We supply modules to builders of under-ride warehouse robots. They need an electric jacking lift module that sits in the robot, raises a shelf or cart off the floor and carries it while the robot drives.

1. Lift 500 kg, centred on the deck, through a 100 mm stroke. The rated lifting force is 10 kN.
2. Use a 400 W motor on 48 V. The robot can supply 25 A at most. The full stroke must take no more than 14 s.
3. Hold the load at any height with the power off.
4. Keep the deck level within 0.5 mm across its width. At full height, with the load on, it must take 250 N sideways at the deck face when the robot brakes.
5. Fit a 330 mm square in plan. Lowered, the deck face may stand no more than 130 mm above the chassis floor. Nothing may reach more than 125 mm below that floor.
6. The chassis floor is flat, and the builders can bolt only from below, with M6 screws. No opening in the floor may exceed 40 mm, or the chassis loses its stiffness.
7. The builders' top plates have six M8 screws on a 248 mm circle. Nothing may stand above the deck face.
8. Weigh no more than 22 kg.
9. Work 20 full lifts an hour, two shifts a day, in ordinary indoor warehouse dust. Greasing should be needed no more than six times a year.
10. The servo drive, fuse and stop circuit stay in the robot. Give it a limit signal at each end of travel; a broken signal wire must stop the lift. If the drive runs past a limit at full force, the module must survive.
11. All leads must unplug at the module.
12. We expect to buy 300 a year.

---

**What the load asks for**

The payload weighs 500 × 9.81 = 4.9 kN. The rated 10 kN is about twice that, so it sizes the drive. A servo gives about twice its rated torque for a moment, so stops and gears must survive at least 20 kN.

Height is the tightest limit. The module must rise 100 mm from a deck at most 130 mm above the floor, and only small holes may pass that floor.

**Four screws that climb out of the floor**

| Option | At the brief's limits | Result |
|---|---|---|
| Scissor, 300 mm arms, pivots 100 mm apart when lowered | 10 kN / tan 19.5° = 28 kN of horizontal pull; speed varies over the stroke | Rejected |
| One central screw | Needs separate guide posts against turning and tilting | Rejected |
| Four screws standing in the base, nuts in the deck | 100 stroke + 31 nut + 33 bearings = 164 mm; bearings and gears would need large floor openings | Rejected |
| Four screws turning in the deck, nuts on the floor | Only the screws, with 35 mm end caps, and one 16 mm rod move through the floor | Chosen |

The screws stand 152 by 117 mm apart. Lowered, the stack is a 3 mm plate, a 72 mm gap and a 41 mm housing: 116 mm.

**Turning all four together**

Separate motors could lose step and tilt the deck. A belt on 36 mm pulleys would see 69 N m / 18 mm = 3.8 kN at peak, too much for the 13 mm of width available. A slewing ring with 78 outer teeth of module 2 does the job as an idler. Five wheels of 18 teeth mesh with it: one driver and four on the screws. All five axes lie 96 mm from the centre.

**A motor that fits in 72 mm**

An upright motor is 71 mm long before any gearbox. The motor therefore lies flat under the housing, with a right-angle 30:1 reducer, and rides with the deck. A motor on the floor would need a sliding shaft. At the bottom of travel the 60 mm frame clears the plate by 7 mm.

- Speed: 3000 / 30 × 5 mm = 500 mm/min, or 12 s for the stroke.
- Screw torque at 10 kN: 10,000 × 5 / (2π × 0.3) = 26.5 N m in all, taking 0.3 as the thread efficiency.
- Motor torque: 26.5 / (0.95 × 0.9 × 30) = 1.03 N m, against 1.27 rated.
- Reducer output: 1.27 × 30 × 0.9 = 34 N m, 69 at peak, against ratings of 45 and 90.

At peak the pinion's side load is 3.8 kN / cos 20° = 4.1 kN. A 6906 bearing on the pinion's hub takes it, but the mesh lies 16.5 mm above the bearing's middle. The reducer's shaft reaches at most 69 mm below that, so the bearing sees at least 4.1 × (1 + 16.5 / 69) = 5.1 kN, just past its static rating of 5 kN, and the shaft still takes some bending.

**Threads that hold without a brake**

Tr25 × 5 has a lead angle of 4.05°, so it holds while thread friction stays above about 0.07. A ball screw would need a brake. The same friction must stay below 0.2 for the rated force, so grease matters.

The bronze nut has 5.6 full turns with 2.2 mm of flank contact: 2500 N / (π × 22.2 × 2.2 × 5.6) = 2.9 MPa.

There are no guide posts. At full height 250 N puts 62.5 N on each screw. With a 144 mm lever and a 19 mm neck that is 13 MPa, and the screw bends about 0.04 mm. A Tr16 screw with an 11.5 mm root would bend about eight times as much.

Each screw runs in two 32004 tapered roller bearings, back to back against a step in the housing. Shims set the preload and a lock nut clamps the pair.

**Levelling**

A keyed gear would tie each thread's start to a tooth. Instead each screw gear sits on a 1:10 taper and is fixed at any angle. An M6 screw pulling 14 kN lets it hold 14 × 0.12 × 8.2 / (0.05 + 0.12) = 81 N m. A stall on one screw gives 65.

**Ends of travel**

Two inductive sensors read a rod hanging from the housing. Both see metal within the stroke, so a broken wire looks like a limit. They trip 1 mm beyond each end.

Five millimetres below the stroke, steel rings land on the nuts, with the motor still 2 mm clear. Three millimetres above it, the end caps meet the nuts. Each cap has a tongue in the screw's end, so drag can't unscrew it.

One cap may land first and take everything. At a thread efficiency of 0.3 the motor's peak gives about 25 kN, and with well-greased threads up to 65 × 2π × 0.5 / 5 = 41 kN. An M8 screw would then see 41,000 / 36.6 = 1,120 MPa and break, and the deck could climb off its nuts. The caps therefore have M10 screws of class 12.9: 41,000 / 58 = 707 MPa, where a countersunk head holds to 0.8 × 1220 = 976. A 30 mm cap would press on the bronze with 41,000 / 130 = 316 MPa; at 35 mm it is 41,000 / 377 = 109 MPa. Each cap is 10 mm thick and bends with about 550 MPa beside its hole, so it is made of 42CrMo4, which yields at 750 when quenched and tempered.

**Moving leads**

Four motor cores and the encoder lead roll as a flat loop between a clip on the deck and one on the plate. At the bottom the loop's radius is 34 mm, over ten core diameters but only 9.5 of the encoder lead's, which its maker has yet to confirm for constant flexing. Keyed plugs meet feed-through sockets in an upright panel.

**Pieces and processes at 300 a year**

| Pieces | Material | Process and what it asks |
|---|---|---|
| Housing | Aluminium 6061-T6 | Milled; a casting would need tooling and the same bored seats |
| Base plate, socket panel, sensor bracket | Mild steel S235 | Laser cut; the last two bent; nut holes bored to fit |
| Cover | Steel DC01 | Laser cut |
| Lead screws | Steel C45 | Turned and threaded; journals and taper ground |
| Lock nuts | Steel C45 | Turned; hexagon milled |
| Flange nuts | Phosphor bronze | Turned and threaded |
| Screw gears | Steel C45 | Hobbed, hardened; taper ground |
| Drive pinion | Alloy steel 42CrMo4 | Hobbed, hardened; keyway broached |
| End caps | Alloy steel 42CrMo4 | Turned, quenched and tempered; tongue milled |
| Stop rings, washers, flag rod | Free-cutting steel 11SMnPb30 | Turned |
| Lead clips | PA12 | Printed; no tool needed |

Motor, reducer, slewing ring, bearings, seals, sensors, connectors and fasteners are bought.

**Assembly and service**

1. Fix the nuts, socket panel and sensors to the plate.
2. Run the screws down, each with its stop ring, lower cone and shims.
3. Bolt the drive under the housing. Two of its screws end up below the ring's teeth, so this comes before the ring.
4. Lower the housing onto the cones. Add the upper cones, lock nuts, seals and ring.
5. With the deck on its stops, turn each screw until a dial gauge beside it rises 0.02 mm, then draw its gear tight.
6. Fit the cover, end caps and rod, and plug in the leads.

The threads are greased from the side with the deck raised. The gears are greased yearly with the cover off, which means removing the builder's top plate.

**Check against the brief**

| Need | Verdict |
|---|---|
| 500 kg, 100 mm | Met: about 0.5 N m of the motor's 1.27 |
| 10 kN rated | To be tested; needs thread friction below 0.2 |
| 400 W, 48 V, 25 A | Met: 11 A rated, 22 A peak |
| Stroke in 14 s | Met: 12 s |
| Hold unpowered | To be tested under driving vibration; if the deck creeps, the motor needs a brake |
| Level within 0.5 mm | To be tested; set within about 0.02 mm at each screw, or 0.02 × 300 / 117 = 0.05 mm across the deck. The screws' lead errors come on top and still need a tolerance |
| 250 N sideways | Strength met: 13 MPa of bending plus 4 MPa from the payload; sway from nut play to be tested |
| 330 mm square | Met: 300 mm housing; with the deck lowered, the lead loop reaches about 152 mm from the centre |
| Lowered deck 130 mm | Met: 116 mm |
| 125 mm below floor | Met: 113 mm in travel, 118 mm at the hard stop |
| Flat floor, M6 from below, openings to 40 mm | Met: the largest part that passes the floor is 35 mm across |
| Six M8 on 248 mm, clear deck face | Met |
| 22 kg | To be tested; estimate 19.7 kg |
| 20 lifts an hour, two shifts | To be tested for thread wear; the encoder lead's bend has yet to be confirmed, or a thinner lead fitted |
| Six greasings a year | Missed in dust: the bare threads then need greasing monthly, 12 times a year; four times is enough only in clean air. Each nut needs a wiper at both ends, set in behind the faces that the stops land on, at the cost of some thread; a trial in dust must show that greasing every two months is then enough |
| Limit signals, broken wire | Met: a broken wire reads as a limit, at which the robot's drive must stop |
| Surviving the stops | Missed on paper, and to be tested. Lower rings, which land together: 41,000 / 4 / 176 = 58 MPa each. End caps, with 41 kN on one: 707 MPa in its screw and 109 MPa on the bronze. Gear teeth: 3,800 / (13 × 2 × 0.31) = 470 MPa at the root, more than unhardened C45 bears, so the hardening must reach the roots, and the ring's maker must confirm its teeth. These forces are a stalled motor's. At full speed the rotor's momentum adds to them; that has to be worked out from its inertia and the drive's stiffness, and may call for elastic stops. The pinion's bearing is just past its static rating, and the pinion needs a bearing with a static rating above its true load, which is at least 5.1 kN and depends on where the reducer holds its shaft; it may take a larger seat. One over 50 mm across can't enter from below with the drive, so it must go in from above, before the ring |
| Leads unplug | Met |
| 300 a year | Met: no piece needs dedicated moulds or dies |

The main trade-offs are the bare threads, the lack of guide posts and a cover that stays open round the ring. Dust can reach the gears through that gap, so the trial in dust must also cover their yearly greasing; if it falls short, the gap needs a seal. Three drain holes in the gear pocket let liquid out.

I have yet to draw the pinion's new bearing and the nuts' wipers into the model that follows. Both hold up its release.

design.py (build123d, millimetres) builds the pieces and their assembly, and ends with product, the parts list, where each made piece names the folder of its shop programs. Its other words: bodies: what moves as one, the first standing still; joins: how the copies of a body hold; joints: a tree, each at 0 in the pose drawn; stops: copies that meet at the end of a range; couples: gears, screws, belts and cables; cables: drawn only; order: each copy with the way it comes from, and how far; show: about six seconds of the product at work; stands: false if it is held, hung or bolted down; mounted: what a wall, door or bench holds; part_of: the larger machine; carries: the load of its use; yearly: how many are made in a year; spec: the ratings, loads, sizes and flows of such a product; drives: what moves each axis; tools: tool points with their payload; unit: two parts of one bought reducer or screw. Part 1 of 2:

FILE: design.py
"""Screw jacking module for an under-ride mobile robot: 400 W, 48 V, 30:1, 100 mm of stroke.

A servo turns a pinion through a right-angle reducer. The pinion drives a toothed slewing ring, and the ring turns
four lead screws in step. The screws climb out of bronze nuts on the base plate and take the housing with them.
"""
from math import acos, copysign, cos, degrees, pi, radians, sin, tan

from build123d import *


# ---------------------------------------------------------------- travel and gearing
STROKE, LIFT_DOWN = 100, 31
LIFT_UP = STROKE - LIFT_DOWN
MODULE, PRESSURE_ANGLE, BACKLASH = 2, 20, 0.08  # each wheel is thinned by the backlash
RING_TEETH, GEAR_TEETH = 78, 18
STATION_R = MODULE * (RING_TEETH + GEAR_TEETH) / 2
STATION_ANGLE = 37.5  # a multiple of 360 / (78 + 18), so that all gears mesh in the same attitude
SCREW_X, SCREW_Y = STATION_R * cos(radians(STATION_ANGLE)), STATION_R * sin(radians(STATION_ANGLE))
STATIONS = [(-SCREW_X, -SCREW_Y), (SCREW_X, -SCREW_Y), (SCREW_X, SCREW_Y), (-SCREW_X, SCREW_Y)]
PINION_AT = (0, STATION_R)
PLANET_RATIO, BEVEL_RATIO = 15, 2  # 30:1 in all
MOTOR_RPM, PAYLOAD_KG, RATED_N = 3000, 500, 10000
PAYLOAD_N = round(9.81 * PAYLOAD_KG)

# ---------------------------------------------------------------- screw sizes: ISO 4762 heads, coarse pitches, holes
HEAD_D = {2.5: 4.5, 3: 5.5, 4: 7, 5: 8.5, 6: 10}
HEX_KEY = {2.5: 2, 3: 2.5, 4: 3, 5: 4, 6: 5}
PITCH = {2.5: 0.45, 3: 0.5, 4: 0.7, 5: 0.8, 6: 1, 8: 1.25, 10: 1.5}
TAP_DRILL = {3: 2.5, 4: 3.3, 5: 4.2, 6: 5, 8: 6.8, 10: 8.5}
CLEARANCE = {3: 3.4, 4: 4.5, 5: 5.5, 6: 6.6, 8: 9, 10: 11}
SUNK_HEAD = 2.24  # ISO 10642: head diameter over thread diameter
DRILL_POINT = 140
EDGE, LEAD_IN = 0.5, 1  # chamfers on edges and at the mouths of seats

# ---------------------------------------------------------------- base plate
PLATE_Z = 85  # its top face
PLATE_L, PLATE_W, PLATE_T, PLATE_R = 222, 190, 3, 20
SPIGOT_HOLE_D, SPIGOT_PLAY = 36, 0.04  # 36 H7, bored in one setting: the spigots put the nuts in line with the housing's seats, and the end caps land on them
SPIGOT_D = SPIGOT_HOLE_D - SPIGOT_PLAY

# ---------------------------------------------------------------- thread Tr25 x 5, right hand
LEAD, THREAD_D, FLANK = 5, 25, 15
ROOT_D, NUT_BORE, NUT_ROOT_D = 19.5, 20, 25.5
GROOVE_TIP = 1.8  # width of the groove's floor in screw and nut; leaves 0.2 of axial play
THREAD_ENTRY, NUT_MOUTH_D, SCREW_END_D = 1.5, 26, 18.5
CREST_BREAK = 0.3  # the screws run bare, so both edges of their crest are broken this deep, at 45 degrees

# ---------------------------------------------------------------- flange nut and end cap
FLANGE_D, FLANGE_T, HUB_D, NUT_H = 62, 12, 36, 28
NUT_PCD, NUT_BOLT, NUT_CBORE_D, NUT_CBORE_DEPTH = 50, 6, 10.5, 7
BOLT_ANGLES, CHASSIS_ANGLES = (225, 315), (45, 135)
CHASSIS_CBORE_DEPTH = 3  # the far two holes are tapped under it, for the vehicle's M6 bolts from below
CAP_D, CAP_T, CAP_SCREW, CAP_TAP_DEPTH = 35, 10, 10, 23  # one cap alone bears the stalled drive's 41 kN
TONGUE_W, TONGUE_H, TONGUE_PLAY = 6, 4, 0.06  # the cap's tongue lies in a slot across the screw's end, so that the cap can't turn
END_SLOT_DEPTH = TONGUE_H + 0.3

# ---------------------------------------------------------------- housing
HOUSING_Z = 188  # its underside
HOUSING_D, HOUSING_H, CENTRE_BORE, FLOOR_T = 300, 41, 60, 12
BOSS_D, BOSS_H = 66, 31
RECESS_DEPTH, SIDE_R, END_R, LOBE_R, PINION_LOBE_R, CUSP_R = 5, 100, 106, 39, 34, 6
POCKET_R, POCKET_LOBE_R = 88, 28  # gear pocket under the cover
DRAIN_D, DRAIN_R, DRAIN_ANGLES = 5.5, 82, (120, 180, 240)  # through its floor, on the side away from the electrics
DECK_PCD, DECK_THREAD, DECK_TAP_DEPTH = 248, 8, 16
COVER_T, COVER_GAP, COVER_OPENING = 1.5, 0.5, 149
COVER_BREAK = 0.3  # the cover is lifted out by hand, so its outline and opening are broken on both faces; they are drawn square
COVER_SCREW, COVER_TAP_DEPTH, COVER_SCREW_X, COVER_SCREW_Y = 4, 10, 42, 91.5
COVER_SCREWS = [(x, y) for y in (-COVER_SCREW_Y, COVER_SCREW_Y) for x in (-COVER_SCREW_X, COVER_SCREW_X)]
DECK_Z, FLOOR_Z, BOSS_Z = HOUSING_Z + HOUSING_H, HOUSING_Z + FLOOR_T, HOUSING_Z - BOSS_H
LEDGE_Z = DECK_Z - RECESS_DEPTH

# ---------------------------------------------------------------- screw bearings: two 32004 back to back
JOURNAL_D, SEAT_D, BEARING_W, CUP_W = 20, 42, 15, 12
JOURNAL_PRESS, JOURNAL_PLAY, CUP_PRESS = 0.015, 0.02, 0.02  # 20 m5 in the lower cone, 20 f6 in the upper one; the cups sit in 42 N7
BORE_D = SEAT_D - CUP_PRESS
STEP_D, STEP_T, SHIM_D = 36, 3, 25  # a shim pack between the cones, picked for 0.02 of preload, stands as thick as the step; 25 is the 32004's da, inside its cage
CAGE_ROOM_D = 39  # the 32004's Db: its cage stands out of the cup, and needs this free as far as the cone's back face
SEAL_SQUEEZE, SEAL_PRESS = 0.5, 0.1  # a side: a lip on its shaft, and the rubber case in its seat
LOCK_NUT_D, LOCK_NUT_W, LOCK_PITCH, LOCK_HEX, LOCK_HEX_H = 35, 10, 1, 27, 4  # M20 x 1; it clamps cones and shims solid, and carries the upper seal's lip
TOP_SEAL_D, TOP_SEAL_W = 45, 4  # 35 x 45 x 4, flush with the pocket's floor
SHOULDER_Z = BOSS_Z + 5
STEP_Z = SHOULDER_Z + BEARING_W
LOCK_NUT_Z = STEP_Z + STEP_T + BEARING_W

# ---------------------------------------------------------------- stop ring under each boss, which also holds the lower seal
STOP_H, STOP_NOSE_D, STOP_BORE = 8, 30, 26  # its nose lands on the nut's hub
STOP_FLANGE_D, STOP_FLANGE_T, STOP_SPIGOT_H, STOP_PLAY = 48, 1.5, 7, 0.08
SEAL_D, SEAL_W, SEAL_SUNK = 35, 7, 3  # 25 x 35 x 7, on a shoulder this far under the boss
CAGE_ROOM_AT = SHOULDER_Z - BOSS_Z  # from here up the spigot is bored out round the lower bearing's cage
SET_SCREW, SET_SCREW_L, SET_SCREW_AT, SET_GROOVE_D, SET_GROOVE_W = 4, 12, 4, 40.8, 4
SET_ANGLES = (135, 45, 45, 135)  # at each station, the way out to a free driver
STOP_DOWN, STOP_UP = BOSS_Z - STOP_H - PLATE_Z - NUT_H, PLATE_Z - PLATE_T - CAP_T

# ---------------------------------------------------------------- gears and washers
END_GAP = 1  # room to draw a gear onto its taper, under it and under its washer
GEAR_Z, GEAR_W = LOCK_NUT_Z + LOCK_NUT_W + END_GAP, 13
GEAR_TIP_D = MODULE * (GEAR_TEETH + 2)
TAPER_D, TAPER, TAPER_PRESS = 17, 1 / 10, 0.03  # at the gear's lower face; the taper grips at any angle, so each screw is levelled before it is drawn tight
WASHER_D, WASHER_T, WASHER_SCREW, WASHER_TAP_DEPTH = 24, 4, 6, 14

# ---------------------------------------------------------------- pinion and the 6906 that takes its side load
PINION_BORE, SEAT_PLAY, PINION_HUB_D, PINION_SEAT_D, PINION_BEARING_W = 16, 0.02, 30, 47, 9
HUB_FILLET, PILOT_GAP = 0.4, 0.5
KEY_W, KEY_L, KEY_SEAT, KEY_SLOT = 5, 25, 3, 2.3  # DIN 6885 A, 5 x 5
KEY_CORNER = 0.5  # radius in the hardened hub's keyway; the key's edges are chamfered to clear it

# ---------------------------------------------------------------- lead screw, measured from its lower end
RELIEF_D, RELIEF_W, COLLAR_W = 19, 7.5, 5.5
LOCK_RELIEF_D, LOCK_RELIEF_W = 18.4, 2
SHOULDER_AT = SHOULDER_Z - CAP_T
COLLAR_AT = SHOULDER_AT - COLLAR_W
THREAD_L = COLLAR_AT - RELIEF_W
PRESS_END = SHOULDER_AT + BEARING_W - EDGE
JOURNAL_END = LOCK_NUT_Z - CAP_T - 1
GEAR_AT = GEAR_Z - CAP_T
TAPER_AT, SCREW_L = GEAR_AT - END_GAP, GEAR_AT + GEAR_W - END_GAP
NUT_PHASE = (CAP_T + LEAD / 2 - PLATE_Z) % LEAD  # height of the nut's groove on +x

# ---------------------------------------------------------------- slewing ring, measured from the pocket's floor
INNER_D, INNER_H, OUTER_BORE, RECESS_D, OUTER_D, OUTER_H = 100, 19, 102, 107, 146, 24
OUTER_GAP, TEETH_DROP = 1.5, 0.6  # under the outer race, and from its face down to the teeth
RACE_D, RACE_AT, ROLLER, ROLLERS = 101, 9, 6, 44
INNER_PCD, RING_SCREW, OUTER_PCD, OUTER_ANGLE = 78, 6, 134, 36
DOWELS = {6: (-INNER_PCD / 2, 0), 4: (INNER_PCD / 2, 0)}  # unequal, so that the ring goes on one way only
DOWEL_L, DOWEL_PRESS, DOWEL_PLAY = 16, 0.02, 0.02  # the housing's holes are reamed this much under size, and the race's are this much over
# The small dowel is a diamond pin. Its two lands hold the ring across the line of the dowels; along it, their distance may be off by 0.12
DIAMOND_D, DIAMOND_LAND, DIAMOND_W = 3.96, 1, 3
PIN_COLLAR_D, PIN_COLLAR_T, PIN_SEAT_DEPTH = 8, 2, 2.2  # its collar is pressed down to the floor of a counterbore, and the race shuts it in
DOWEL_MOUTHS = {6: 0, 4: PIN_SEAT_DEPTH}  # how far under the pocket's floor each reamed hole begins

# ---------------------------------------------------------------- motor and reducer: 60 frame, pilot 50, four M5 on 70
FRAME, FRAME_R, PILOT_D, PILOT_H, FRAME_PCD, FRAME_SCREW = 60, 5, 50, 3, 70, 5
FRAME_CBORE_D, FRAME_SEAT = 10, 6.5
DRIVE_Z, MOTOR_Y = 153, -64  # the motor's axis and its flange face
SHIELD_T, MOTOR_FLANGE_T, RIBS_L, MOTOR_FRAME_L, MOTOR_L = 1.5, 10, 48, 59, 71
NOTCH_AT, RIB_W, RIB_PLACES = 19.5, 1.6, (8, 11, 14)
MOTOR_SCREW, MOTOR_SCREW_AT, MOTOR_SCREW_SUNK = 2.5, (27, 16.5), 2
OUTLET_X, OUTLET_Z, OUTLET_END = 37.5, -15, 50
MOTOR_SHAFT_D, MOTOR_SHAFT_L = 14, 30
STATOR_D, STATOR_BORE, STATOR_AT, STATOR_L = 50, 30, 15, 30
MOTOR_BEARING_BORE, MOTOR_BEARING_D, MOTOR_BEARING_W, BELL_T, AIR_GAP = 15, 28, 7, 8, 0.5  # 6902
WINDING_HEAD, ENCODER_D, ENCODER_POST, MOTOR_COVER_T = 5, 42, 5, 2
RUNNING = 0.02  # play a side of the shafts inside motor and reducer
ADAPTER_L, BARREL_CHAMFER, CLAMP_AT, CLAMP_DROP, CLAMP_HOLE_D = 25, 10.5, 17, 11.5, 8
REDUCER_L = STATION_R - MOTOR_Y  # from the motor's flange to the output axis
REDUCER_H, REDUCER_TAP_DEPTH = HOUSING_Z - DRIVE_Z, 13
PINION_Z, OUTPUT_END_Z = HOUSING_Z + PILOT_H + PILOT_GAP, GEAR_Z + GEAR_W - EDGE  # the output shaft's shoulder and end
PINION_L, KEY_Z = GEAR_Z + GEAR_W - PINION_Z, (PINION_Z + OUTPUT_END_Z) / 2
# inside the reducer, lengths from the motor's flange
CLAMP_HUB_D, CLAMP_HUB_L, CLAMP_SEAT, CLAMP_SLIT = 34, 14, 5, 1.5
INPUT_D, CARRIER_SHAFT_D, OUTPUT_D, ANNULUS_D, CARRIER_D = 20, 17, 20, 50, 44
INPUT_WALL, PLANETS_AT, PLANETS_END = 26, 38, 90
STAGES, PLANET_W, CARRIER_T = ((42, 9), (66, CARRIER_SHAFT_D)), 16, 6  # where each stage begins, and its sun's diameter
BEVEL_IN, BEVEL_OUT, BEVEL_ROOM_D, BEVEL_TOP, OUTPUT_FOOT, TOOTH_GAP = 15, 24, 54, 20, 26, 0.2

# ---------------------------------------------------------------- limit sensors and their flag rod
SENSOR_Y = 12.5  # the line on which rod and sensors stand
SENSOR_D, SENSOR_L, SENSOR_GAP, SENSOR_NUT_H = 8, 22, 0.8, 4
TOP_SENSOR_Z, HOME_SENSOR_Z = 122, 139  # the one loses the rod's end at the top, the other meets its neck at the bottom
TRIP_BEYOND, SENSOR_SETTING = 1, 2  # the rod's edge passes each this far beyond the stroke; from there, a slot of its own lets it be set only to trip earlier
ROD_AT, ROD_D, ROD_COLLAR, ROD_NECK_D, ROD_HOLE_D = (96, SENSOR_Y), 16, 6, 11, 20
ROD_THREAD, ROD_STUD, ROD_RELIEF_D, ROD_RELIEF_W, ROD_TAP_DEPTH = 8, 14, 6.4, 2.5, 16
ROD_HEX, ROD_HEX_L = 8, 8  # for a socket from below
ROD_NECK_END = HOUSING_Z - LIFT_DOWN - TRIP_BEYOND - HOME_SENSOR_Z  # measured down from the housing
ROD_L = HOUSING_Z + LIFT_UP + TRIP_BEYOND - TOP_SENSOR_Z
SENSOR_X = ROD_AT[0] - ROD_D / 2 - SENSOR_GAP  # the sensing faces
BRACKET_X, BRACKET_W, BRACKET_H, BRACKET_FOOT, BRACKET_T, CORNER_R = 78, 22, 64, 23, 2, 2  # bends have a radius of one thickness
GUARD_L, BEND_RELIEF = 32, 6  # a wing of the bracket keeps the leads' loop from under the rod; wing and foot end this far from their common corner
BRACKET_SCREW, BRACKET_HOLES = 3, [(-at, (BEND_RELIEF + BRACKET_W) / 2) for at in (10, 18)]
BRACKET_SCREWS = [(BRACKET_X + x, y) for x, y in BRACKET_HOLES]
SLOT_W, SLOTS_AT = 8.4, [(SENSOR_Y, z - PLATE_Z) for z in (TOP_SENSOR_Z - SENSOR_SETTING / 2, HOME_SENSOR_Z + SENSOR_SETTING / 2)]
SLOT_L = SLOT_W + SENSOR_SETTING

# ---------------------------------------------------------------- socket panel at the plate's far edge, sockets and plugs
SMALL_SCREW = 4
PANEL_Y, PANEL_X, PANEL_H, PANEL_T = 119, (33, 86), 60, PLATE_T  # its outer face, and from where to where it runs
PANEL_TOE, PANEL_NUT_GAP, PANEL_SCREWS = 72, 1.5, [(39, 79), (52, 89)]  # its foot reaches round the far nut's flange
POWER, ENCODER, SIGNAL = 20, 12, 8  # threads of the feed-through sockets, all of 1 mm pitch
ROW_Z = 104
POWER_AT, ENCODER_AT, SIGNALS_AT = (48, 129), (44, ROW_Z), [(78, ROW_Z), (62, ROW_Z)]  # x and z
SOCKETS = [(POWER, POWER_AT), (ENCODER, ENCODER_AT), *[(SIGNAL, at) for at in SIGNALS_AT]]
SOCKET_PLAY, SOCKET_COLLAR, SOCKET_STUB, SOCKET_TAIL, PANEL_NUT_H = 0.4, 2.5, 6, 14, 3
PLUG_Y = PANEL_Y - PANEL_T - SOCKET_COLLAR - EDGE
PLUG_RING_H, PLUG_H = 8, 15  # the coupling ring, and the length to where the lead leaves

# ---------------------------------------------------------------- leads: the motor's four single cores and the encoder lead run side by side as a flat band
CORE_D, ENCODER_LEAD_D, SENSOR_LEAD_D, LEAD_PITCH = 3.2, 3.6, 3, 4
BEND_DIAMETERS, LOOP_R, LOOP_X = 3, 32, 134  # fixed bends; the moving loop's bends, and its reach between the right-hand screws
OUTLET_AT, SAG_X, SAG_Z, RISE_AT = (33, -131), 27.5, 120, (37, -107)  # the encoder lead leaves the motor downward, and hangs under its corner
DECK_RUN_Z, BASE_RUN_X, SWERVE_Y = 163, 38, (66, 90)  # the top core beside the motor; the band's run to the panel, and its swerve to the plugs
SENSOR_RUN_X, SENSOR_TURNS_Y = (54, 49), ((86, 86), (84, 93))
CLIP_AT, CLIP_W, CLIP_H, CLIP_SPAN, CLIP_GRIP, CLIP_LIP_R = (53, -13), 8, 7, 28, 0.2, 2  # one clip under the housing and one on the plate
CLIP_SCREW, CLIP_TAP_DEPTH, INSERT_D, INSERT_L = 3, 7, 4, 4  # the plate's clip is screwed from below, into two inserts
CLIP_SCREWS = [(CLIP_AT[0], CLIP_AT[1] + side * CLIP_SPAN / 2) for side in (-1, 1)]
LANES = [((k - 2) * LEAD_PITCH, d) for k, d in enumerate([CORE_D] * 4 + [ENCODER_LEAD_D])]  # across the clip


# ================================================================ sketches and cutters that several pieces share
def polar(r, angle):
    return r * cos(radians(angle)), r * sin(radians(angle))


def bolt_circle(pcd, count, start=0, at=(0, 0)):
    return [(at[0] + x, at[1] + y) for x, y in (polar(pcd / 2, start + k * 360 / count) for k in range(count))]


def half_section(*points, plane=Plane.XZ):
    """The section of a round piece, as (radius, height) points."""
    with BuildSketch(plane) as section:
        Polygon(*points, align=None)
    return section.sketch


def drilled_depth(d, tap_depth):
    """A blind hole is drilled three pitches deeper than its thread."""
    return tap_depth + 3 * PITCH[d]


def point_height(d):
    return d / 2 / tan(radians(DRILL_POINT / 2))


def blind_thread(d, tap_depth):
    """The room of a blind tapped hole, from z = 0 down."""
    core, depth = TAP_DRILL[d] / 2, drilled_depth(d, tap_depth)
    with BuildPart() as hole:
        revolve(half_section((0, 0), (d / 2, 0), (d / 2, -tap_depth), (core, -tap_depth), (core, -depth), (0, -depth - point_height(2 * core))), Axis.Z)
    return hole.part


def taper_r(height, press=0):
    """The 1:10 taper of a screw gear, at a height above the gear's lower face."""
    return (TAPER_D + press - TAPER * height) / 2


def thread_turn(floor_r, open_r, break_r=None):
    """One turn of the trapezoidal groove, from its floor to just past the crest; it starts on +x at z = 0. From break_r on, its flanks open at 45 degrees."""
    narrow, flank_r = GROOVE_TIP / 2, break_r or open_r
    wide = narrow + abs(flank_r - floor_r) * tan(radians(FLANK))
    side = [(floor_r, narrow), (flank_r, wide)]
    if break_r:
        side.append((open_r, wide + abs(open_r - break_r)))
    with BuildPart() as turn:
        with BuildLine():
            Helix(LEAD, LEAD, floor_r)
        sweep(half_section(*[(r, -z) for r, z in side], *reversed(side)), is_frenet=True)
    return turn.part


def gear_outline(teeth, first_tooth=0):
    """Involute teeth with round roots."""
    pitch_r = MODULE * teeth / 2
    base_r, tip_r, root_r = pitch_r * cos(radians(PRESSURE_ANGLE)), pitch_r + MODULE, pitch_r - 1.25 * MODULE
    fillet_r = (0.5 if teeth < 30 else 0.3) * MODULE  # the hob leaves a fuller root on a small wheel
    foot_r = max(base_r, root_r + fillet_r)

    def involute(r):
        return tan(acos(base_r / r)) - acos(base_r / r)

    def half_angle(r):
        return degrees((pi * MODULE / 2 - BACKLASH) / 2 / pitch_r + involute(pitch_r) - involute(r))

    radii = [foot_r + (tip_r - foot_r) * (k / 4) ** 1.5 for k in range(5)]
    foot, step = half_angle(foot_r), 360 / teeth
    root = foot + degrees(fillet_r / root_r)
    with BuildSketch() as outline:
        with BuildLine():
            for middle in (first_tooth + k * step for k in range(teeth)):
                for side in (-1, 1):
                    Spline([polar(r, middle + side * half_angle(r)) for r in radii])
                    if foot_r > root_r + fillet_r:
                        Line(polar(foot_r, middle + side * foot), polar(root_r + fillet_r, middle + side * foot))
                    TangentArc(polar(root_r + fillet_r, middle + side * foot), polar(root_r, middle + side * root), tangent=polar(-1, middle + side * foot))
                ThreePointArc([polar(tip_r, middle + side * half_angle(tip_r)) for side in (-1, 0, 1)])
                ThreePointArc([polar(root_r, middle + a) for a in (root, step / 2, step - root)])
        make_face()
    return outline.sketch


def cusps(sketch):
    """The corners of a lobed outline, where a lobe meets the central arc."""
    return [v for v in sketch.vertices() if len({round(e.radius, 2) for e in sketch.edges() if v.distance_to(e) < 1e-4}) == 2]


def recess_outline(inset=0):
    """The cover's recess: a lobe over each screw and a smaller one over the pinion."""
    with BuildSketch() as outline:
        Circle(END_R - inset)
        Rectangle(2 * SCREW_X, HOUSING_D, mode=Mode.INTERSECT)
        Circle(SIDE_R - inset)
        with Locations(*STATIONS):
            Circle(LOBE_R - inset)
        with Locations(PINION_AT):
            Circle(PINION_LOBE_R - inset)
        fillet(cusps(outline.sketch), CUSP_R + inset)
    return outline.sketch


def pocket_outline():
    with BuildSketch() as outline:
        Circle(POCKET_R)
        with Locations(*STATIONS, PINION_AT):
            Circle(POCKET_LOBE_R)
        fillet(cusps(outline.sketch), CUSP_R)
    return outline.sketch


def radial(at, angle, r, z):
    """A place r from an upright axis, with its z pointing away from that axis."""
    return Location((*at, z), (0, 0, angle)) * Location((r, 0, 0), (0, 90, 0))


DECK_HOLES = bolt_circle(DECK_PCD, 6)
DRAINS = [polar(DRAIN_R, angle) for angle in DRAIN_ANGLES]
RING_SCREWS = bolt_circle(INNER_PCD, 6, 30)
REDUCER_SCREWS = bolt_circle(FRAME_PCD, 4, 45, PINION_AT)
FRAME_HOLES = bolt_circle(FRAME_PCD, 4, 45)
MOTOR_SCREWS = [tuple(Vector(MOTOR_SCREW_AT).rotate(Axis.Z, 90 * k))[:2] for k in range(4)]
NUT_BOLTS, CHASSIS_HOLES = ([(x + dx, y + dy) for x, y in STATIONS for dx, dy in (polar(NUT_PCD / 2, a) for a in angles)] for angles in (BOLT_ANGLES, CHASSIS_ANGLES))
PLATE_THREADS = {NUT_BOLT: NUT_BOLTS, SMALL_SCREW: PANEL_SCREWS, BRACKET_SCREW: BRACKET_SCREWS}
UP = (Align.CENTER, Align.CENTER, Align.MIN)
DOWN = (Align.CENTER, Align.CENTER, Align.MAX)


# ================================================================ made pieces
def make_housing():
    """z = 0 is the underside of the disc."""
    step, ledge = STEP_Z - HOUSING_Z, HOUSING_H - RECESS_DEPTH
    with BuildPart() as housing:
        Cylinder(HOUSING_D / 2, HOUSING_H, align=UP)
        chamfer(housing.edges().filter_by(GeomType.CIRCLE), EDGE)
        with Locations(*STATIONS):
            Cylinder(BOSS_D / 2, BOSS_H, align=DOWN)
        chamfer(housing.edges().group_by(Axis.Z)[0], EDGE)
        # recess for the cover, and the gear pocket inside its ledge
        extrude(Plane.XY.offset(ledge) * recess_outline(), RECESS_DEPTH, dir=(0, 0, 1), mode=Mode.SUBTRACT)
        extrude(Plane.XY.offset(FLOOR_T) * pocket_outline(), HOUSING_H, dir=(0, 0, 1), mode=Mode.SUBTRACT)
        # seats of the bearing cups either side of the step that carries the load, the upper seal's seat, and the stop ring's set screw
        for at, angle in zip(STATIONS, SET_ANGLES):
            with Locations((*at, FLOOR_T)):
                CounterBoreHole(STEP_D / 2, BORE_D / 2, FLOOR_T - step - STEP_T, BOSS_H + FLOOR_T)
                Hole(TOP_SEAL_D / 2, TOP_SEAL_W)
            with Locations((*at, -BOSS_H)):
                Cylinder(BORE_D / 2, BOSS_H + step, align=UP, mode=Mode.SUBTRACT)
            with Locations(radial(at, angle, BOSS_D / 2, SET_SCREW_AT - BOSS_H)):
                Hole(SET_SCREW / 2, (BOSS_D - STEP_D) / 2)
        # centre bore; the seats of the pinion's bearing and the reducer's 50 mm pilot, and the drains
        Hole(CENTRE_BORE / 2)
        with Locations(PINION_AT):
            Hole(PINION_SEAT_D / 2)
            Cylinder(PILOT_D / 2, PINION_Z - HOUSING_Z, align=UP, mode=Mode.SUBTRACT)
        with Locations(*DRAINS):
            Hole(DRAIN_D / 2)
        for size, mouths in ((LEAD_IN, ((BORE_D, -BOSS_H), (PILOT_D, 0), (CENTRE_BORE, 0), (CENTRE_BORE, FLOOR_T))),
                             (EDGE, ((TOP_SEAL_D, FLOOR_T), (BORE_D, FLOOR_T - TOP_SEAL_W), (PINION_SEAT_D, PINION_Z - HOUSING_Z)))):
            chamfer(housing.edges().filter_by(GeomType.CIRCLE).filter_by(lambda e: (round(2 * e.radius, 2), round(e.center().Z, 2)) in mouths), size)
        # the reducer's screws; the outer two counterbores notch the small lobe
        with Locations(*[(x, y, HOUSING_H) for x, y in REDUCER_SCREWS]):
            CounterBoreHole(CLEARANCE[FRAME_SCREW] / 2, FRAME_CBORE_D / 2, HOUSING_H - FRAME_SEAT, HOUSING_H)
        with Locations(*RING_SCREWS):
            Hole(RING_SCREW / 2)
        with Locations((*DOWELS[4], FLOOR_T)):
            Hole(FRAME_CBORE_D / 2, PIN_SEAT_DEPTH)
        for d, at in DOWELS.items():
            with Locations((*at, FLOOR_T - DOWEL_MOUTHS[d])):
                CounterSinkHole((d - DOWEL_PRESS) / 2, d / 2 + EDGE, FLOOR_T, 90)
        for d, places, depth in ((ROD_THREAD, [ROD_AT], ROD_TAP_DEPTH), (CLIP_SCREW, CLIP_SCREWS, CLIP_TAP_DEPTH)):  # flag rod and lead clip
            with Locations(*places):
                add(blind_thread(d, depth), rotation=(180, 0, 0), mode=Mode.SUBTRACT)
        with Locations(*[(x, y, HOUSING_H) for x, y in DECK_HOLES]):
            add(blind_thread(DECK_THREAD, DECK_TAP_DEPTH), mode=Mode.SUBTRACT)
        with Locations(*[(x, y, ledge) for x, y in COVER_SCREWS]):
            add(blind_thread(COVER_SCREW, COVER_TAP_DEPTH), mode=Mode.SUBTRACT)
    return housing.part


def make_cover():
    with BuildPart() as cover:
        extrude(recess_outline(COVER_GAP), COVER_T, dir=(0, 0, 1))
        Hole(COVER_OPENING / 2)
        with Locations(*COVER_SCREWS):
            Hole(CLEARANCE[COVER_SCREW] / 2)
    return cover.part


def make_base_plate():
    """Its underside is the flat mounting face: only the four screws and the flag rod pass it."""
    with BuildPart() as plate:
        with BuildSketch():
            RectangleRounded(PLATE_L, PLATE_W, PLATE_R)
        extrude(amount=PLATE_T)
        with Locations(*[(x, y, PLATE_T) for x, y in STATIONS]):
            CounterSinkHole(SPIGOT_HOLE_D / 2, SPIGOT_HOLE_D / 2 + EDGE, PLATE_T, 90)
        with Locations(*CHASSIS_HOLES):
            Hole(CLEARANCE[NUT_BOLT] / 2)
        with Locations(ROD_AT):  # the flag rod dips through
            Hole(ROD_HOLE_D / 2)
        for d, places in PLATE_THREADS.items():
            with Locations(*places):
                Hole(d / 2)
        with Locations(*[Location((x, y, 0), (180, 0, 0)) for x, y in CLIP_SCREWS]):
            CounterSinkHole(CLEARANCE[CLIP_SCREW] / 2, SUNK_HEAD * CLIP_SCREW / 2, PLATE_T, 90)
    return plate.part


def make_lead_screw():
    crest, relief, pressed, sliding = THREAD_D / 2, RELIEF_D / 2, (JOURNAL_D + JOURNAL_PRESS) / 2, (JOURNAL_D - JOURNAL_PLAY) / 2
    neck, neck_end, lock, tip = LOCK_RELIEF_D / 2, JOURNAL_END + LOCK_RELIEF_W, JOURNAL_D / 2, taper_r(GEAR_W - END_GAP - EDGE, TAPER_PRESS)
    with BuildPart() as screw:
        revolve(half_section(
            (0, 0), (SCREW_END_D / 2, 0), (crest, THREAD_ENTRY), (crest, THREAD_L - THREAD_ENTRY), (relief, THREAD_L), (relief, COLLAR_AT),
            (crest, COLLAR_AT), (crest, SHOULDER_AT - EDGE), (crest - EDGE, SHOULDER_AT),  # collar for the seal's lip and the lower cone
            (pressed, SHOULDER_AT), (pressed, PRESS_END), (sliding, PRESS_END + EDGE), (sliding, JOURNAL_END - EDGE), (lock - EDGE, JOURNAL_END),  # for two 32004
            (neck, JOURNAL_END), (neck, neck_end), (lock, neck_end), (lock, TAPER_AT - EDGE), (lock - EDGE, TAPER_AT),  # M20 x 1
            (taper_r(-END_GAP, TAPER_PRESS), TAPER_AT), (tip, SCREW_L - EDGE), (tip - EDGE, SCREW_L), (0, SCREW_L)), Axis.Z)
        groove = thread_turn(ROOT_D / 2, crest + 0.3, crest - CREST_BREAK)
        for turn in range(-1, int(THREAD_L / LEAD) + 1):
            with Locations((0, 0, turn * LEAD)):
                add(groove, mode=Mode.SUBTRACT)
        with Locations((0, 0, SCREW_L)):
            add(blind_thread(WASHER_SCREW, WASHER_TAP_DEPTH), mode=Mode.SUBTRACT)
        add(blind_thread(CAP_SCREW, CAP_TAP_DEPTH), rotation=(180, 0, 0), mode=Mode.SUBTRACT)
        # slot for the cap's tongue; until the cap is on, a blade in it holds or turns the screw
        Box(2 * THREAD_D, TONGUE_W, END_SLOT_DEPTH, align=UP, mode=Mode.SUBTRACT)
    return screw.part


def make_stop_ring():
    """z = 0 is the face that bears on the boss."""
    bore, nose, flange, spigot, groove, seat = STOP_BORE / 2, STOP_NOSE_D / 2, STOP_FLANGE_D / 2, (BORE_D - STOP_PLAY) / 2, SET_GROOVE_D / 2, SEAL_D / 2
    low, high = SET_SCREW_AT - SET_GROOVE_W / 2, SET_SCREW_AT + SET_GROOVE_W / 2
    with BuildPart() as ring:
        revolve(half_section(
            (bore, -STOP_H), (nose, -STOP_H), (flange, -STOP_FLANGE_T), (flange, 0), (spigot, 0), (spigot, low), (groove, low), (groove, high), (spigot, high),
            (spigot, STOP_SPIGOT_H - EDGE), (spigot - EDGE, STOP_SPIGOT_H), (CAGE_ROOM_D / 2, STOP_SPIGOT_H), (CAGE_ROOM_D / 2, CAGE_ROOM_AT),
            (seat + EDGE, CAGE_ROOM_AT), (seat, CAGE_ROOM_AT - LEAD_IN), (seat, -SEAL_SUNK), (bore, -SEAL_SUNK)), Axis.Z)
    return ring.part


def make_lock_nut():
    """z = 0 is the face that bears on the upper cone."""
    bore, collar, shoulder = JOURNAL_D / 2, LOCK_NUT_D / 2, LOCK_NUT_W - LOCK_HEX_H
    with BuildPart() as nut:
        revolve(half_section(
            (bore + EDGE, 0), (collar - EDGE, 0), (collar, EDGE), (collar, shoulder - 2 * LEAD_IN), (collar - EDGE, shoulder), (bore, shoulder), (bore, EDGE)), Axis.Z)
        with BuildSketch(Plane.XY.offset(shoulder)):
            RegularPolygon(LOCK_HEX / 2, 6, major_radius=False)
        extrude(amount=LOCK_HEX_H)
        with Locations((0, 0, LOCK_NUT_W)):
            CounterSinkHole(bore, bore + EDGE, LOCK_NUT_W, 90)
    return nut.part


def make_flange_nut():
    """z = 0 is the face that lies on the plate."""
    bore, mouth, spigot, flange, hub = NUT_BORE / 2, NUT_MOUTH_D / 2, SPIGOT_D / 2, FLANGE_D / 2, HUB_D / 2
    with BuildPart() as nut:
        revolve(half_section(
            (mouth, -PLATE_T), (spigot - EDGE, -PLATE_T), (spigot, EDGE - PLATE_T), (spigot, 0),
            (flange - EDGE, 0), (flange, EDGE), (flange, FLANGE_T - EDGE / 2), (flange - EDGE / 2, FLANGE_T),
            (hub, FLANGE_T), (hub, NUT_H - EDGE), (hub - EDGE, NUT_H),
            (mouth, NUT_H), (bore, NUT_H - THREAD_ENTRY), (bore, THREAD_ENTRY - PLATE_T)), Axis.Z)
        groove = thread_turn(NUT_ROOT_D / 2, bore - 0.3)
        for turn in range(-2, int(NUT_H / LEAD) + 1):
            with Locations((0, 0, NUT_PHASE + turn * LEAD)):
                add(groove, mode=Mode.SUBTRACT)
        for angles, d, depth in ((BOLT_ANGLES, CLEARANCE[NUT_BOLT], NUT_CBORE_DEPTH), (CHASSIS_ANGLES, NUT_BOLT, CHASSIS_CBORE_DEPTH)):
            with Locations(*[(*polar(NUT_PCD / 2, a), FLANGE_T) for a in angles]):
                CounterBoreHole(d / 2, NUT_CBORE_D / 2, depth, FLANGE_T)
    return nut.part


def sunk_disc(d, t, screw):
    """A disc that a countersunk screw holds on a shaft's end; the head is on top."""
    with BuildPart() as disc:
        Cylinder(d / 2, t, align=UP)
        chamfer(disc.edges().filter_by(GeomType.CIRCLE), EDGE)
        with Locations((0, 0, t)):
            CounterSinkHole(CLEARANCE[screw] / 2, SUNK_HEAD * screw / 2, t, 90)
    return disc.part


def make_end_cap():
    with BuildPart() as cap:
        add(sunk_disc(CAP_D, CAP_T, CAP_SCREW))
        with BuildPart() as tongue:
            Cylinder(SCREW_END_D / 2, TONGUE_H, align=DOWN)
            chamfer(tongue.edges().sort_by(Axis.Z)[0], EDGE)
            Box(CAP_D, TONGUE_W - TONGUE_PLAY, TONGUE_H, align=DOWN, mode=Mode.INTERSECT)
        Hole(CLEARANCE[CAP_SCREW] / 2)
    return cap.part


def make_gear_washer():
    return sunk_disc(WASHER_D, WASHER_T, WASHER_SCREW)


def make_screw_gear():
    """z = 0 is its lower face, at the wide end of the taper."""
    tip, wide, narrow = GEAR_TIP_D / 2, taper_r(EDGE), taper_r(GEAR_W - EDGE)
    with BuildPart() as gear:
        revolve(half_section(
            (wide + EDGE, 0), (tip - LEAD_IN, 0), (tip, LEAD_IN), (tip, GEAR_W - LEAD_IN), (tip - LEAD_IN, GEAR_W),
            (narrow + EDGE, GEAR_W), (narrow, GEAR_W - EDGE), (wide, EDGE)), Axis.Z)
        extrude(gear_outline(GEAR_TEETH), 2 * GEAR_W, both=True, mode=Mode.INTERSECT)
    return gear.part


def make_drive_pinion():
    """z = 0 is the end of its hub, which carries the bearing; the teeth run down to the bearing's inner ring."""
    bore, tip, hub, teeth_at = PINION_BORE / 2, GEAR_TIP_D / 2, (PINION_HUB_D + JOURNAL_PRESS) / 2, PINION_BEARING_W
    with BuildPart() as pinion:
        revolve(half_section(
            (bore + EDGE, 0), (hub - EDGE, 0), (hub, EDGE), (hub, teeth_at), (tip - LEAD_IN, teeth_at), (tip, teeth_at + LEAD_IN),
            (tip, PINION_L - LEAD_IN), (tip - LEAD_IN, PINION_L), (bore + EDGE, PINION_L), (bore, PINION_L - EDGE), (bore, EDGE)), Axis.Z)
        fillet(pinion.edges().filter_by(GeomType.CIRCLE).filter_by(lambda e: abs(e.radius - hub) < 0.01).sort_by(Axis.Z)[-1], HUB_FILLET)
        extrude(gear_outline(GEAR_TEETH), 2 * PINION_L, both=True, mode=Mode.INTERSECT)
        with BuildSketch():
            RectangleRounded(bore + KEY_SLOT, KEY_W, KEY_CORNER, align=(Align.MIN, Align.CENTER))
        extrude(amount=PINION_L, mode=Mode.SUBTRACT)
    return pinion.part


def make_flag_rod():
    """It hangs from the housing; z = 0 is its shoulder."""
    rod, neck, stud, relief = ROD_D / 2, ROD_NECK_D / 2, ROD_THREAD / 2, ROD_RELIEF_D / 2
    with BuildPart() as flag:
        revolve(half_section(
            (0, ROD_STUD), (stud - LEAD_IN, ROD_STUD), (stud, ROD_STUD - LEAD_IN), (stud, ROD_RELIEF_W), (relief, ROD_RELIEF_W), (relief, 0),
            (rod - EDGE, 0), (rod, -EDGE), (rod, -ROD_COLLAR), (neck, -ROD_COLLAR), (neck, -ROD_NECK_END), (rod, -ROD_NECK_END),
            (rod, EDGE - ROD_L), (rod - EDGE, -ROD_L), (0, -ROD_L)), Axis.Z)
        with BuildSketch(Plane.XY.offset(-ROD_L)):
            RegularPolygon(ROD_HEX / 2, 6, major_radius=False)
        extrude(amount=-ROD_HEX_L)
    return flag.part


def bent_section(plane, leg_x, leg_y, t):
    """An angle of sheet with its heel at the origin; the legs' lengths have the sign of their direction."""
    x, y = copysign(t, leg_x), copysign(t, leg_y)
    with BuildSketch(plane) as section:
        Polygon((0, 0), (leg_x, 0), (leg_x, y), (x, y), (x, leg_y), (0, leg_y), align=None)
        fillet(section.vertices().sort_by_distance((x, y))[0], t)
        fillet(section.vertices().sort_by_distance((0, 0))[0], 2 * t)
    return section.sketch


def make_sensor_bracket():
    """x = 0 is the face toward the rod; the foot lies along -x, and the guard stands along +x on y = 0."""
    t = BRACKET_T
    with BuildPart() as bracket:
        extrude(bent_section(Plane.XZ.offset(-BEND_RELIEF), -BRACKET_FOOT, BRACKET_H, t), BRACKET_W - BEND_RELIEF, dir=(0, 1, 0))
        extrude(bent_section(Plane((-t, 0, BEND_RELIEF)), GUARD_L + t, BRACKET_W, t), BRACKET_H - BEND_RELIEF, dir=(0, 0, 1))
        corners = bracket.edges().filter_by(Axis.Z).group_by(Axis.X)[0] + bracket.edges().filter_by(Axis.Y).group_by(Axis.X)[-1]
        fillet(corners + bracket.edges().filter_by(Axis.X).group_by(Axis.Y)[-1].group_by(Axis.Z)[-1], CORNER_R)
        with BuildSketch(Plane.YZ):
            with Locations(*SLOTS_AT):
                SlotOverall(SLOT_L, SLOT_W, rotation=90)
        extrude(amount=-t, mode=Mode.SUBTRACT)
        with Locations(*[(x, y, t) for x, y in BRACKET_HOLES]):
            Hole(CLEARANCE[BRACKET_SCREW] / 2, t)
    return bracket.part


def panel_outline(to_y):
    """The socket panel in plan, from the toe of its foot to to_y."""
    with BuildSketch() as outline:
        with Locations((PANEL_X[0], PANEL_TOE)):
            Rectangle(PANEL_X[1] - PANEL_X[0], to_y - PANEL_TOE, align=Align.MIN)
        with Locations(STATIONS[2]):
            Circle(FLANGE_D / 2 + PANEL_NUT_GAP, mode=Mode.SUBTRACT)
        fillet(outline.vertices().filter_by(lambda v: v.Y < PANEL_Y - 2 * PANEL_T), CORNER_R)
    return outline.sketch


def make_socket_panel():
    """z = 0 is the underside of its foot; x and y are the base plate's."""
    heel = Plane((PANEL_X[0], PANEL_Y, 0), x_dir=(0, 1, 0), z_dir=(1, 0, 0))
    with BuildPart() as panel:
        extrude(bent_section(heel, PANEL_TOE - PANEL_Y, PANEL_H, PANEL_T), PANEL_X[1] - PANEL_X[0], dir=(1, 0, 0))
        extrude(panel_outline(PANEL_Y), PANEL_H, dir=(0, 0, 1), mode=Mode.INTERSECT)
        fillet(panel.edges().filter_by(Axis.Y).group_by(Axis.Z)[-1], CORNER_R)
        with Locations(*PANEL_SCREWS):
            Hole(CLEARANCE[SMALL_SCREW] / 2)
        for d, (x, z) in SOCKETS:
            with Locations(Location((x, PANEL_Y, z - PLATE_Z), (-90, 0, 0))):
                Hole((d + SOCKET_PLAY) / 2, PANEL_T)
    return panel.part


def make_lead_clip():
    """A bridge that presses the five leads on the face under it; they run along x, and leave over its rounded lips."""
    with BuildPart() as clip:
        with BuildSketch():
            SlotCenterToCenter(CLIP_SPAN, CLIP_W, rotation=90)
            with GridLocations(0, CLIP_SPAN, 1, 2):
                Circle(INSERT_D / 2, mode=Mode.SUBTRACT)
        extrude(amount=CLIP_H)
        for y, d in LANES:
            with BuildSketch(Plane.XZ.offset(-y)):
                Rectangle(CLIP_W, d - CLIP_GRIP + CLIP_LIP_R, align=(Align.CENTER, Align.MIN))
                with Locations((0, d - CLIP_GRIP)):
                    RectangleRounded(CLIP_W, CLIP_H, CLIP_LIP_R, align=(Align.CENTER, Align.MIN), mode=Mode.SUBTRACT)
            extrude(amount=LEAD_PITCH / 2, both=True, mode=Mode.SUBTRACT)
    return clip.part


# ================================================================ bought: slewing ring; z = 0 is the pocket's floor
def raceway():
    """The square groove that the crossed rollers run in."""
    r, half = RACE_D / 2, (ROLLER + 0.04) * sin(radians(45))
    return half_section((r - half, RACE_AT), (r, RACE_AT - half), (r + half, RACE_AT), (r, RACE_AT + half))


def make_inner_race():
    with BuildPart() as race:
        Cylinder(INNER_D / 2, INNER_H, align=UP)
        Hole(CENTRE_BORE / 2)
        chamfer(race.edges().filter_by(GeomType.CIRCLE), EDGE)
        revolve(raceway(), Axis.Z, mode=Mode.SUBTRACT)
        with Locations(*[(x, y, INNER_H) for x, y in RING_SCREWS]):
            CounterBoreHole(CLEARANCE[RING_SCREW] / 2, HEAD_D[RING_SCREW] / 2 + 0.5, RING_SCREW)
        for d, at in DOWELS.items():
            with Locations(at):
                Hole((d + DOWEL_PLAY) / 2)
    return race.part


def make_ring_gear():
    teeth_at = GEAR_Z - FLOOR_Z
    with BuildPart() as ring:
        with Locations((0, 0, OUTER_GAP)):
            Cylinder(OUTER_D / 2, OUTER_H - OUTER_GAP, align=UP)
        extrude(Plane.XY.offset(teeth_at) * gear_outline(RING_TEETH, 180 / RING_TEETH), OUTER_H - TEETH_DROP - teeth_at, dir=(0, 0, 1))
        with Locations((0, 0, OUTER_H)):
            CounterBoreHole(OUTER_BORE / 2, RECESS_D / 2, OUTER_H - INNER_H + 2)
        revolve(raceway(), Axis.Z, mode=Mode.SUBTRACT)
        with Locations(*bolt_circle(OUTER_PCD, 6, OUTER_ANGLE)):
            Hole(RING_SCREW / 2)
    return ring.part


def make_ring_rollers():
    """Crossed rollers in their cage."""
    with BuildPart() as rollers:
        with Locations((0, 0, RACE_AT)):
            Cylinder(RACE_D / 2 + 0.3, 2)
            Cylinder(RACE_D / 2 - 0.3, 2, mode=Mode.SUBTRACT)
            for lean, start in ((45, 0), (-45, 360 / ROLLERS)):
                with PolarLocations(RACE_D / 2, ROLLERS // 2, start):
                    Cylinder(ROLLER / 2, ROLLER - 0.3, rotation=(0, lean, 0))
    return rollers.part


def make_ring_seal():
    """It sits in the outer race, and its lip presses on the inner one."""
    inner, outer, foot = INNER_D / 2 - SEAL_SQUEEZE, RECESS_D / 2, INNER_H - 2
    with BuildPart() as seal:
        revolve(half_section((inner, foot), (outer, foot), (outer, INNER_H + 1.5), (outer - 1, INNER_H + 1.5), (inner, foot + 1)), Axis.Z)
    return seal.part

# ================================================================ bought: servo motor; the origin is the middle of its flange face, the shaft points to +y
def motor_section():
    """The 60 frame with its corners notched for the flange screws."""
    with BuildSketch(Plane.XZ) as section:
        Rectangle(FRAME, FRAME)
        with GridLocations(2 * NOTCH_AT + FRAME, 2 * NOTCH_AT + FRAME, 2, 2):
            RectangleRounded(FRAME, FRAME, 4, mode=Mode.SUBTRACT)
        fillet(section.vertices().filter_by(lambda v: max(abs(v.X), abs(v.Y)) > FRAME / 2 - 0.1), 1)
    return section.sketch


def flange_section():
    with BuildSketch(Plane.XZ) as section:
        RectangleRounded(FRAME, FRAME, FRAME_R)
        with Locations(*FRAME_HOLES):
            Circle(CLEARANCE[FRAME_SCREW] / 2, mode=Mode.SUBTRACT)
    return section.sketch


def about_y(*points):
    """The section of a piece that is round about y, as (radius, y) points."""
    return half_section(*points, plane=Plane.XY)


def behind(depth):
    return Location((0, -depth, 0))


def make_motor_frame():
    with BuildPart() as frame:
        extrude(behind(SHIELD_T) * flange_section(), MOTOR_FLANGE_T - SHIELD_T, dir=(0, -1, 0))
        extrude(behind(SHIELD_T) * motor_section(), MOTOR_FRAME_L - SHIELD_T, dir=(0, -1, 0))
        with BuildSketch(Plane.XZ):  # cooling grooves, two groups of three on each side
            with PolarLocations(FRAME / 2, 4):
                with Locations(*[(0, side * at) for at in RIB_PLACES for side in (-1, 1)]):
                    Rectangle(2, RIB_W)
        extrude(amount=RIBS_L, mode=Mode.SUBTRACT)
        with BuildSketch(Plane.XZ.offset(RIBS_L)):  # seam of the rear end bell
            Rectangle(FRAME + 2, FRAME + 2)
            Rectangle(FRAME - 0.6, FRAME - 0.6, mode=Mode.SUBTRACT)
        extrude(amount=0.4, mode=Mode.SUBTRACT)
        bore, seat, bell = STATOR_D / 2, MOTOR_BEARING_D / 2, BELL_T - MOTOR_FRAME_L
        revolve(about_y((0, 0), (bore, 0), (bore, bell), (seat, bell), (seat, -MOTOR_FRAME_L), (0, -MOTOR_FRAME_L)), Axis.Y, mode=Mode.SUBTRACT)
        with BuildSketch(Plane.XZ.offset(MOTOR_FRAME_L)):
            with Locations(*MOTOR_SCREWS):
                Circle(MOTOR_SCREW / 2)
        extrude(amount=-BELL_T, mode=Mode.SUBTRACT)
    return frame.part


def make_motor_shield():
    pilot, seat, lip = PILOT_D / 2, MOTOR_BEARING_D / 2, MOTOR_BEARING_BORE / 2 + 1.5
    with BuildPart() as shield:
        extrude(flange_section(), SHIELD_T, dir=(0, -1, 0))
        revolve(about_y((0, PILOT_H), (pilot - EDGE, PILOT_H), (pilot, PILOT_H - EDGE), (pilot, -BELL_T), (0, -BELL_T)), Axis.Y)
        revolve(about_y((0, PILOT_H), (lip, PILOT_H), (lip, 0), (seat, 0), (seat, -BELL_T), (0, -BELL_T)), Axis.Y, mode=Mode.SUBTRACT)
    return shield.part


def make_motor_cover():
    """The encoder cover, with the outlet for the leads on its right."""
    with BuildPart() as cover:
        extrude(behind(MOTOR_FRAME_L) * motor_section(), MOTOR_L - MOTOR_FRAME_L, dir=(0, -1, 0))
        with BuildSketch(Plane.XZ.offset(MOTOR_L)) as outlet:
            Polygon((FRAME / 2 - 3, OUTLET_Z), (OUTLET_X, OUTLET_Z), (OUTLET_X, NOTCH_AT - 5), (FRAME / 2 + 1, NOTCH_AT), (FRAME / 2 - 3, NOTCH_AT), align=None)
            fillet(outlet.vertices().group_by(Axis.X)[-1], 3)
        extrude(amount=MOTOR_FRAME_L - MOTOR_L)
        with BuildSketch(Plane.XZ.offset(MOTOR_FRAME_L)):  # the outlet runs on beside the end bell
            with Locations((FRAME / 2, OUTLET_Z)):
                Rectangle(OUTLET_X - FRAME / 2, -2 * OUTLET_Z - 2, align=Align.MIN)
        extrude(amount=OUTLET_END - MOTOR_FRAME_L)
        with BuildSketch(Plane.XZ.offset(MOTOR_FRAME_L)):  # the encoder's room
            Circle(ENCODER_D / 2 + 2)
        extrude(amount=MOTOR_L - MOTOR_FRAME_L - MOTOR_COVER_T, mode=Mode.SUBTRACT)
        with Locations(Plane.XZ.offset(MOTOR_L)):
            with Locations(*MOTOR_SCREWS):
                CounterBoreHole(MOTOR_SCREW / 2 + 0.15, HEAD_D[MOTOR_SCREW] / 2 + 0.15, MOTOR_SCREW_SUNK, MOTOR_L - MOTOR_FRAME_L)
    return cover.part


def make_motor_stator():
    # twelve wound teeth
    with BuildPart() as stator:
        with BuildSketch(Plane.XZ.offset(STATOR_AT)):
            Circle(STATOR_D / 2)
            Circle(STATOR_BORE / 2, mode=Mode.SUBTRACT)
        extrude(amount=STATOR_L)
        with BuildSketch(Plane.XZ.offset(STATOR_AT - WINDING_HEAD)):
            with PolarLocations((STATOR_D + STATOR_BORE) / 4, 12):
                RectangleRounded(7, 7.5, 2)
        extrude(amount=STATOR_L + 2 * WINDING_HEAD)
    return stator.part


def make_motor_rotor():
    # shaft, magnets and the encoder's magnet
    shaft, magnets, journal = MOTOR_SHAFT_D / 2, STATOR_BORE / 2 - AIR_GAP, MOTOR_BEARING_BORE / 2 - RUNNING
    core, pack_end, rear, tail = journal + 1.5, STATOR_AT + STATOR_L, MOTOR_FRAME_L - MOTOR_BEARING_W, MOTOR_FRAME_L + ENCODER_POST - 2
    with BuildPart() as rotor:
        revolve(about_y(
            (0, MOTOR_SHAFT_L), (shaft - EDGE, MOTOR_SHAFT_L), (shaft, MOTOR_SHAFT_L - EDGE), (shaft, PILOT_H), (journal, PILOT_H),
            (journal, -MOTOR_BEARING_W), (core, -MOTOR_BEARING_W), (core, -STATOR_AT), (magnets, -STATOR_AT), (magnets, -pack_end), (core, -pack_end),
            (core, -rear), (journal, -rear), (journal, -MOTOR_FRAME_L), (journal / 2, -MOTOR_FRAME_L), (journal / 2, -tail), (0, -tail)), Axis.Y)
    return rotor.part


def make_motor_bearing():
    with BuildPart() as bearing:
        with BuildSketch(Plane.XZ):
            Circle(MOTOR_BEARING_D / 2)
            Circle(MOTOR_BEARING_BORE / 2, mode=Mode.SUBTRACT)
        extrude(amount=MOTOR_BEARING_W)
    return bearing.part


def make_motor_encoder():
    # the encoder's board on three posts, its chip facing the shaft's magnet
    board = Plane.XZ.offset(MOTOR_FRAME_L + ENCODER_POST)
    with BuildPart() as encoder:
        with BuildSketch(board):
            Circle(ENCODER_D / 2)
        extrude(amount=1.6)
        with BuildSketch(board):
            with PolarLocations(ENCODER_D / 2 - 3, 3, 90):
                Circle(2)
        extrude(amount=-ENCODER_POST)
        with BuildSketch(board):
            Rectangle(6, 6)
        extrude(amount=-1)
    return encoder.part


# ================================================================ bought: right-angle reducer; the origin is where its axes cross
def from_flange(*points):
    """The section of a piece on the input axis, as (radius, distance from the motor's flange) points."""
    return about_y(*[(r, at - REDUCER_L) for r, at in points])


def make_reducer_case():
    half, pilot, top = FRAME / 2, PILOT_D / 2, REDUCER_H + PILOT_H
    with BuildPart() as case:
        with BuildSketch(Plane.XZ.offset(REDUCER_L)):  # motor adapter
            RectangleRounded(FRAME, FRAME, FRAME_R)
        extrude(amount=-ADAPTER_L)
        with BuildSketch(Plane.XZ.offset(REDUCER_L - ADAPTER_L)) as barrel:  # planetary stages
            Rectangle(FRAME, FRAME)
            chamfer(barrel.vertices(), BARREL_CHAMFER)
        extrude(amount=ADAPTER_L - REDUCER_L)
        with BuildSketch(Plane.XY.offset(-half)):  # bevel head
            RectangleRounded(FRAME, FRAME, FRAME_R)
        extrude(amount=half + REDUCER_H)
        revolve(half_section((0, REDUCER_H), (pilot, REDUCER_H), (pilot, top - EDGE), (pilot - EDGE, top), (0, top)), Axis.Z)
        # rooms of the clamp hub, the planets and the bevel gears
        hub, way_in, annulus, way_on = CLAMP_HUB_D / 2 + 5, INPUT_D / 2 + RUNNING, ANNULUS_D / 2, CARRIER_SHAFT_D / 2 + RUNNING
        revolve(from_flange(
            (0, 0), (pilot, 0), (pilot, PILOT_H + 1), (hub, PILOT_H + 1), (hub, INPUT_WALL), (way_in, INPUT_WALL), (way_in, PLANETS_AT),
            (annulus, PLANETS_AT), (annulus, PLANETS_END), (way_on, PLANETS_END), (way_on, REDUCER_L), (0, REDUCER_L)), Axis.Y, mode=Mode.SUBTRACT)
        way_out, room = OUTPUT_D / 2 + RUNNING, BEVEL_ROOM_D / 2
        revolve(half_section(
            (0, -OUTPUT_FOOT), (way_out, -OUTPUT_FOOT), (way_out, -BEVEL_IN), (room, -BEVEL_IN), (room, BEVEL_TOP), (way_out, BEVEL_TOP),
            (way_out, top), (0, top)), Axis.Z, mode=Mode.SUBTRACT)
        with Locations(Location((-half, CLAMP_AT - REDUCER_L, -CLAMP_DROP), (0, -90, 0))):  # way in to the clamp screw
            Hole(CLAMP_HOLE_D / 2, half)
        with Locations(Plane.XZ.offset(REDUCER_L), Plane.XY.offset(REDUCER_H)):
            with Locations(*FRAME_HOLES):
                Hole(FRAME_SCREW / 2, REDUCER_TAP_DEPTH)
    return case.part


def make_reducer_input():
    # the slit clamp hub with the first sun
    bore, collar, journal, sun = MOTOR_SHAFT_D / 2, CLAMP_HUB_D / 2, INPUT_D / 2, STAGES[0][1] / 2
    start, end, sun_end, floor = CLAMP_AT - CLAMP_HUB_L / 2, CLAMP_AT + CLAMP_HUB_L / 2, STAGES[0][0] + PLANET_W - 2, MOTOR_SHAFT_L + 2
    with BuildPart() as hub:
        revolve(from_flange(
            (bore + EDGE, start), (collar, start), (collar, end), (journal, end), (journal, PLANETS_AT), (sun, PLANETS_AT), (sun, sun_end),
            (0, sun_end), (0, floor), (bore, floor), (bore, start + EDGE)), Axis.Y)
        with Locations((0, CLAMP_AT - REDUCER_L, 0)):
            Box(CLAMP_SLIT, CLAMP_HUB_L, collar, align=DOWN, mode=Mode.SUBTRACT)
        with Locations(Location((-collar, CLAMP_AT - REDUCER_L, -CLAMP_DROP), (0, -90, 0))):
            CounterBoreHole(CLEARANCE[SMALL_SCREW] / 2, HEAD_D[SMALL_SCREW] / 2 + 0.25, collar - CLAMP_SEAT, collar)
            Hole(SMALL_SCREW / 2, CLAMP_HUB_D)
    return hub.part


def make_reducer_carrier():
    shaft, annulus = CARRIER_SHAFT_D / 2, ANNULUS_D / 2
    first, heel, toe = STAGES[0][0] + PLANET_W, REDUCER_L - BEVEL_OUT, REDUCER_L - BEVEL_IN
    with BuildPart() as carrier:
        revolve(from_flange(
            (0, first), (shaft, first), (shaft, heel), (BEVEL_OUT / BEVEL_RATIO - TOOTH_GAP, heel), (BEVEL_IN / BEVEL_RATIO - TOOTH_GAP, toe), (0, toe)), Axis.Y)
        for start, sun_d in STAGES:
            back = Plane.XZ.offset(REDUCER_L - start - PLANET_W)
            with BuildSketch(back):
                Circle(CARRIER_D / 2)
            extrude(amount=-CARRIER_T)
            with BuildSketch(back):
                with PolarLocations((annulus + sun_d / 2) / 2, 3, 90):
                    Circle((annulus - sun_d / 2) / 2 - TOOTH_GAP)
            extrude(amount=PLANET_W)
    return carrier.part
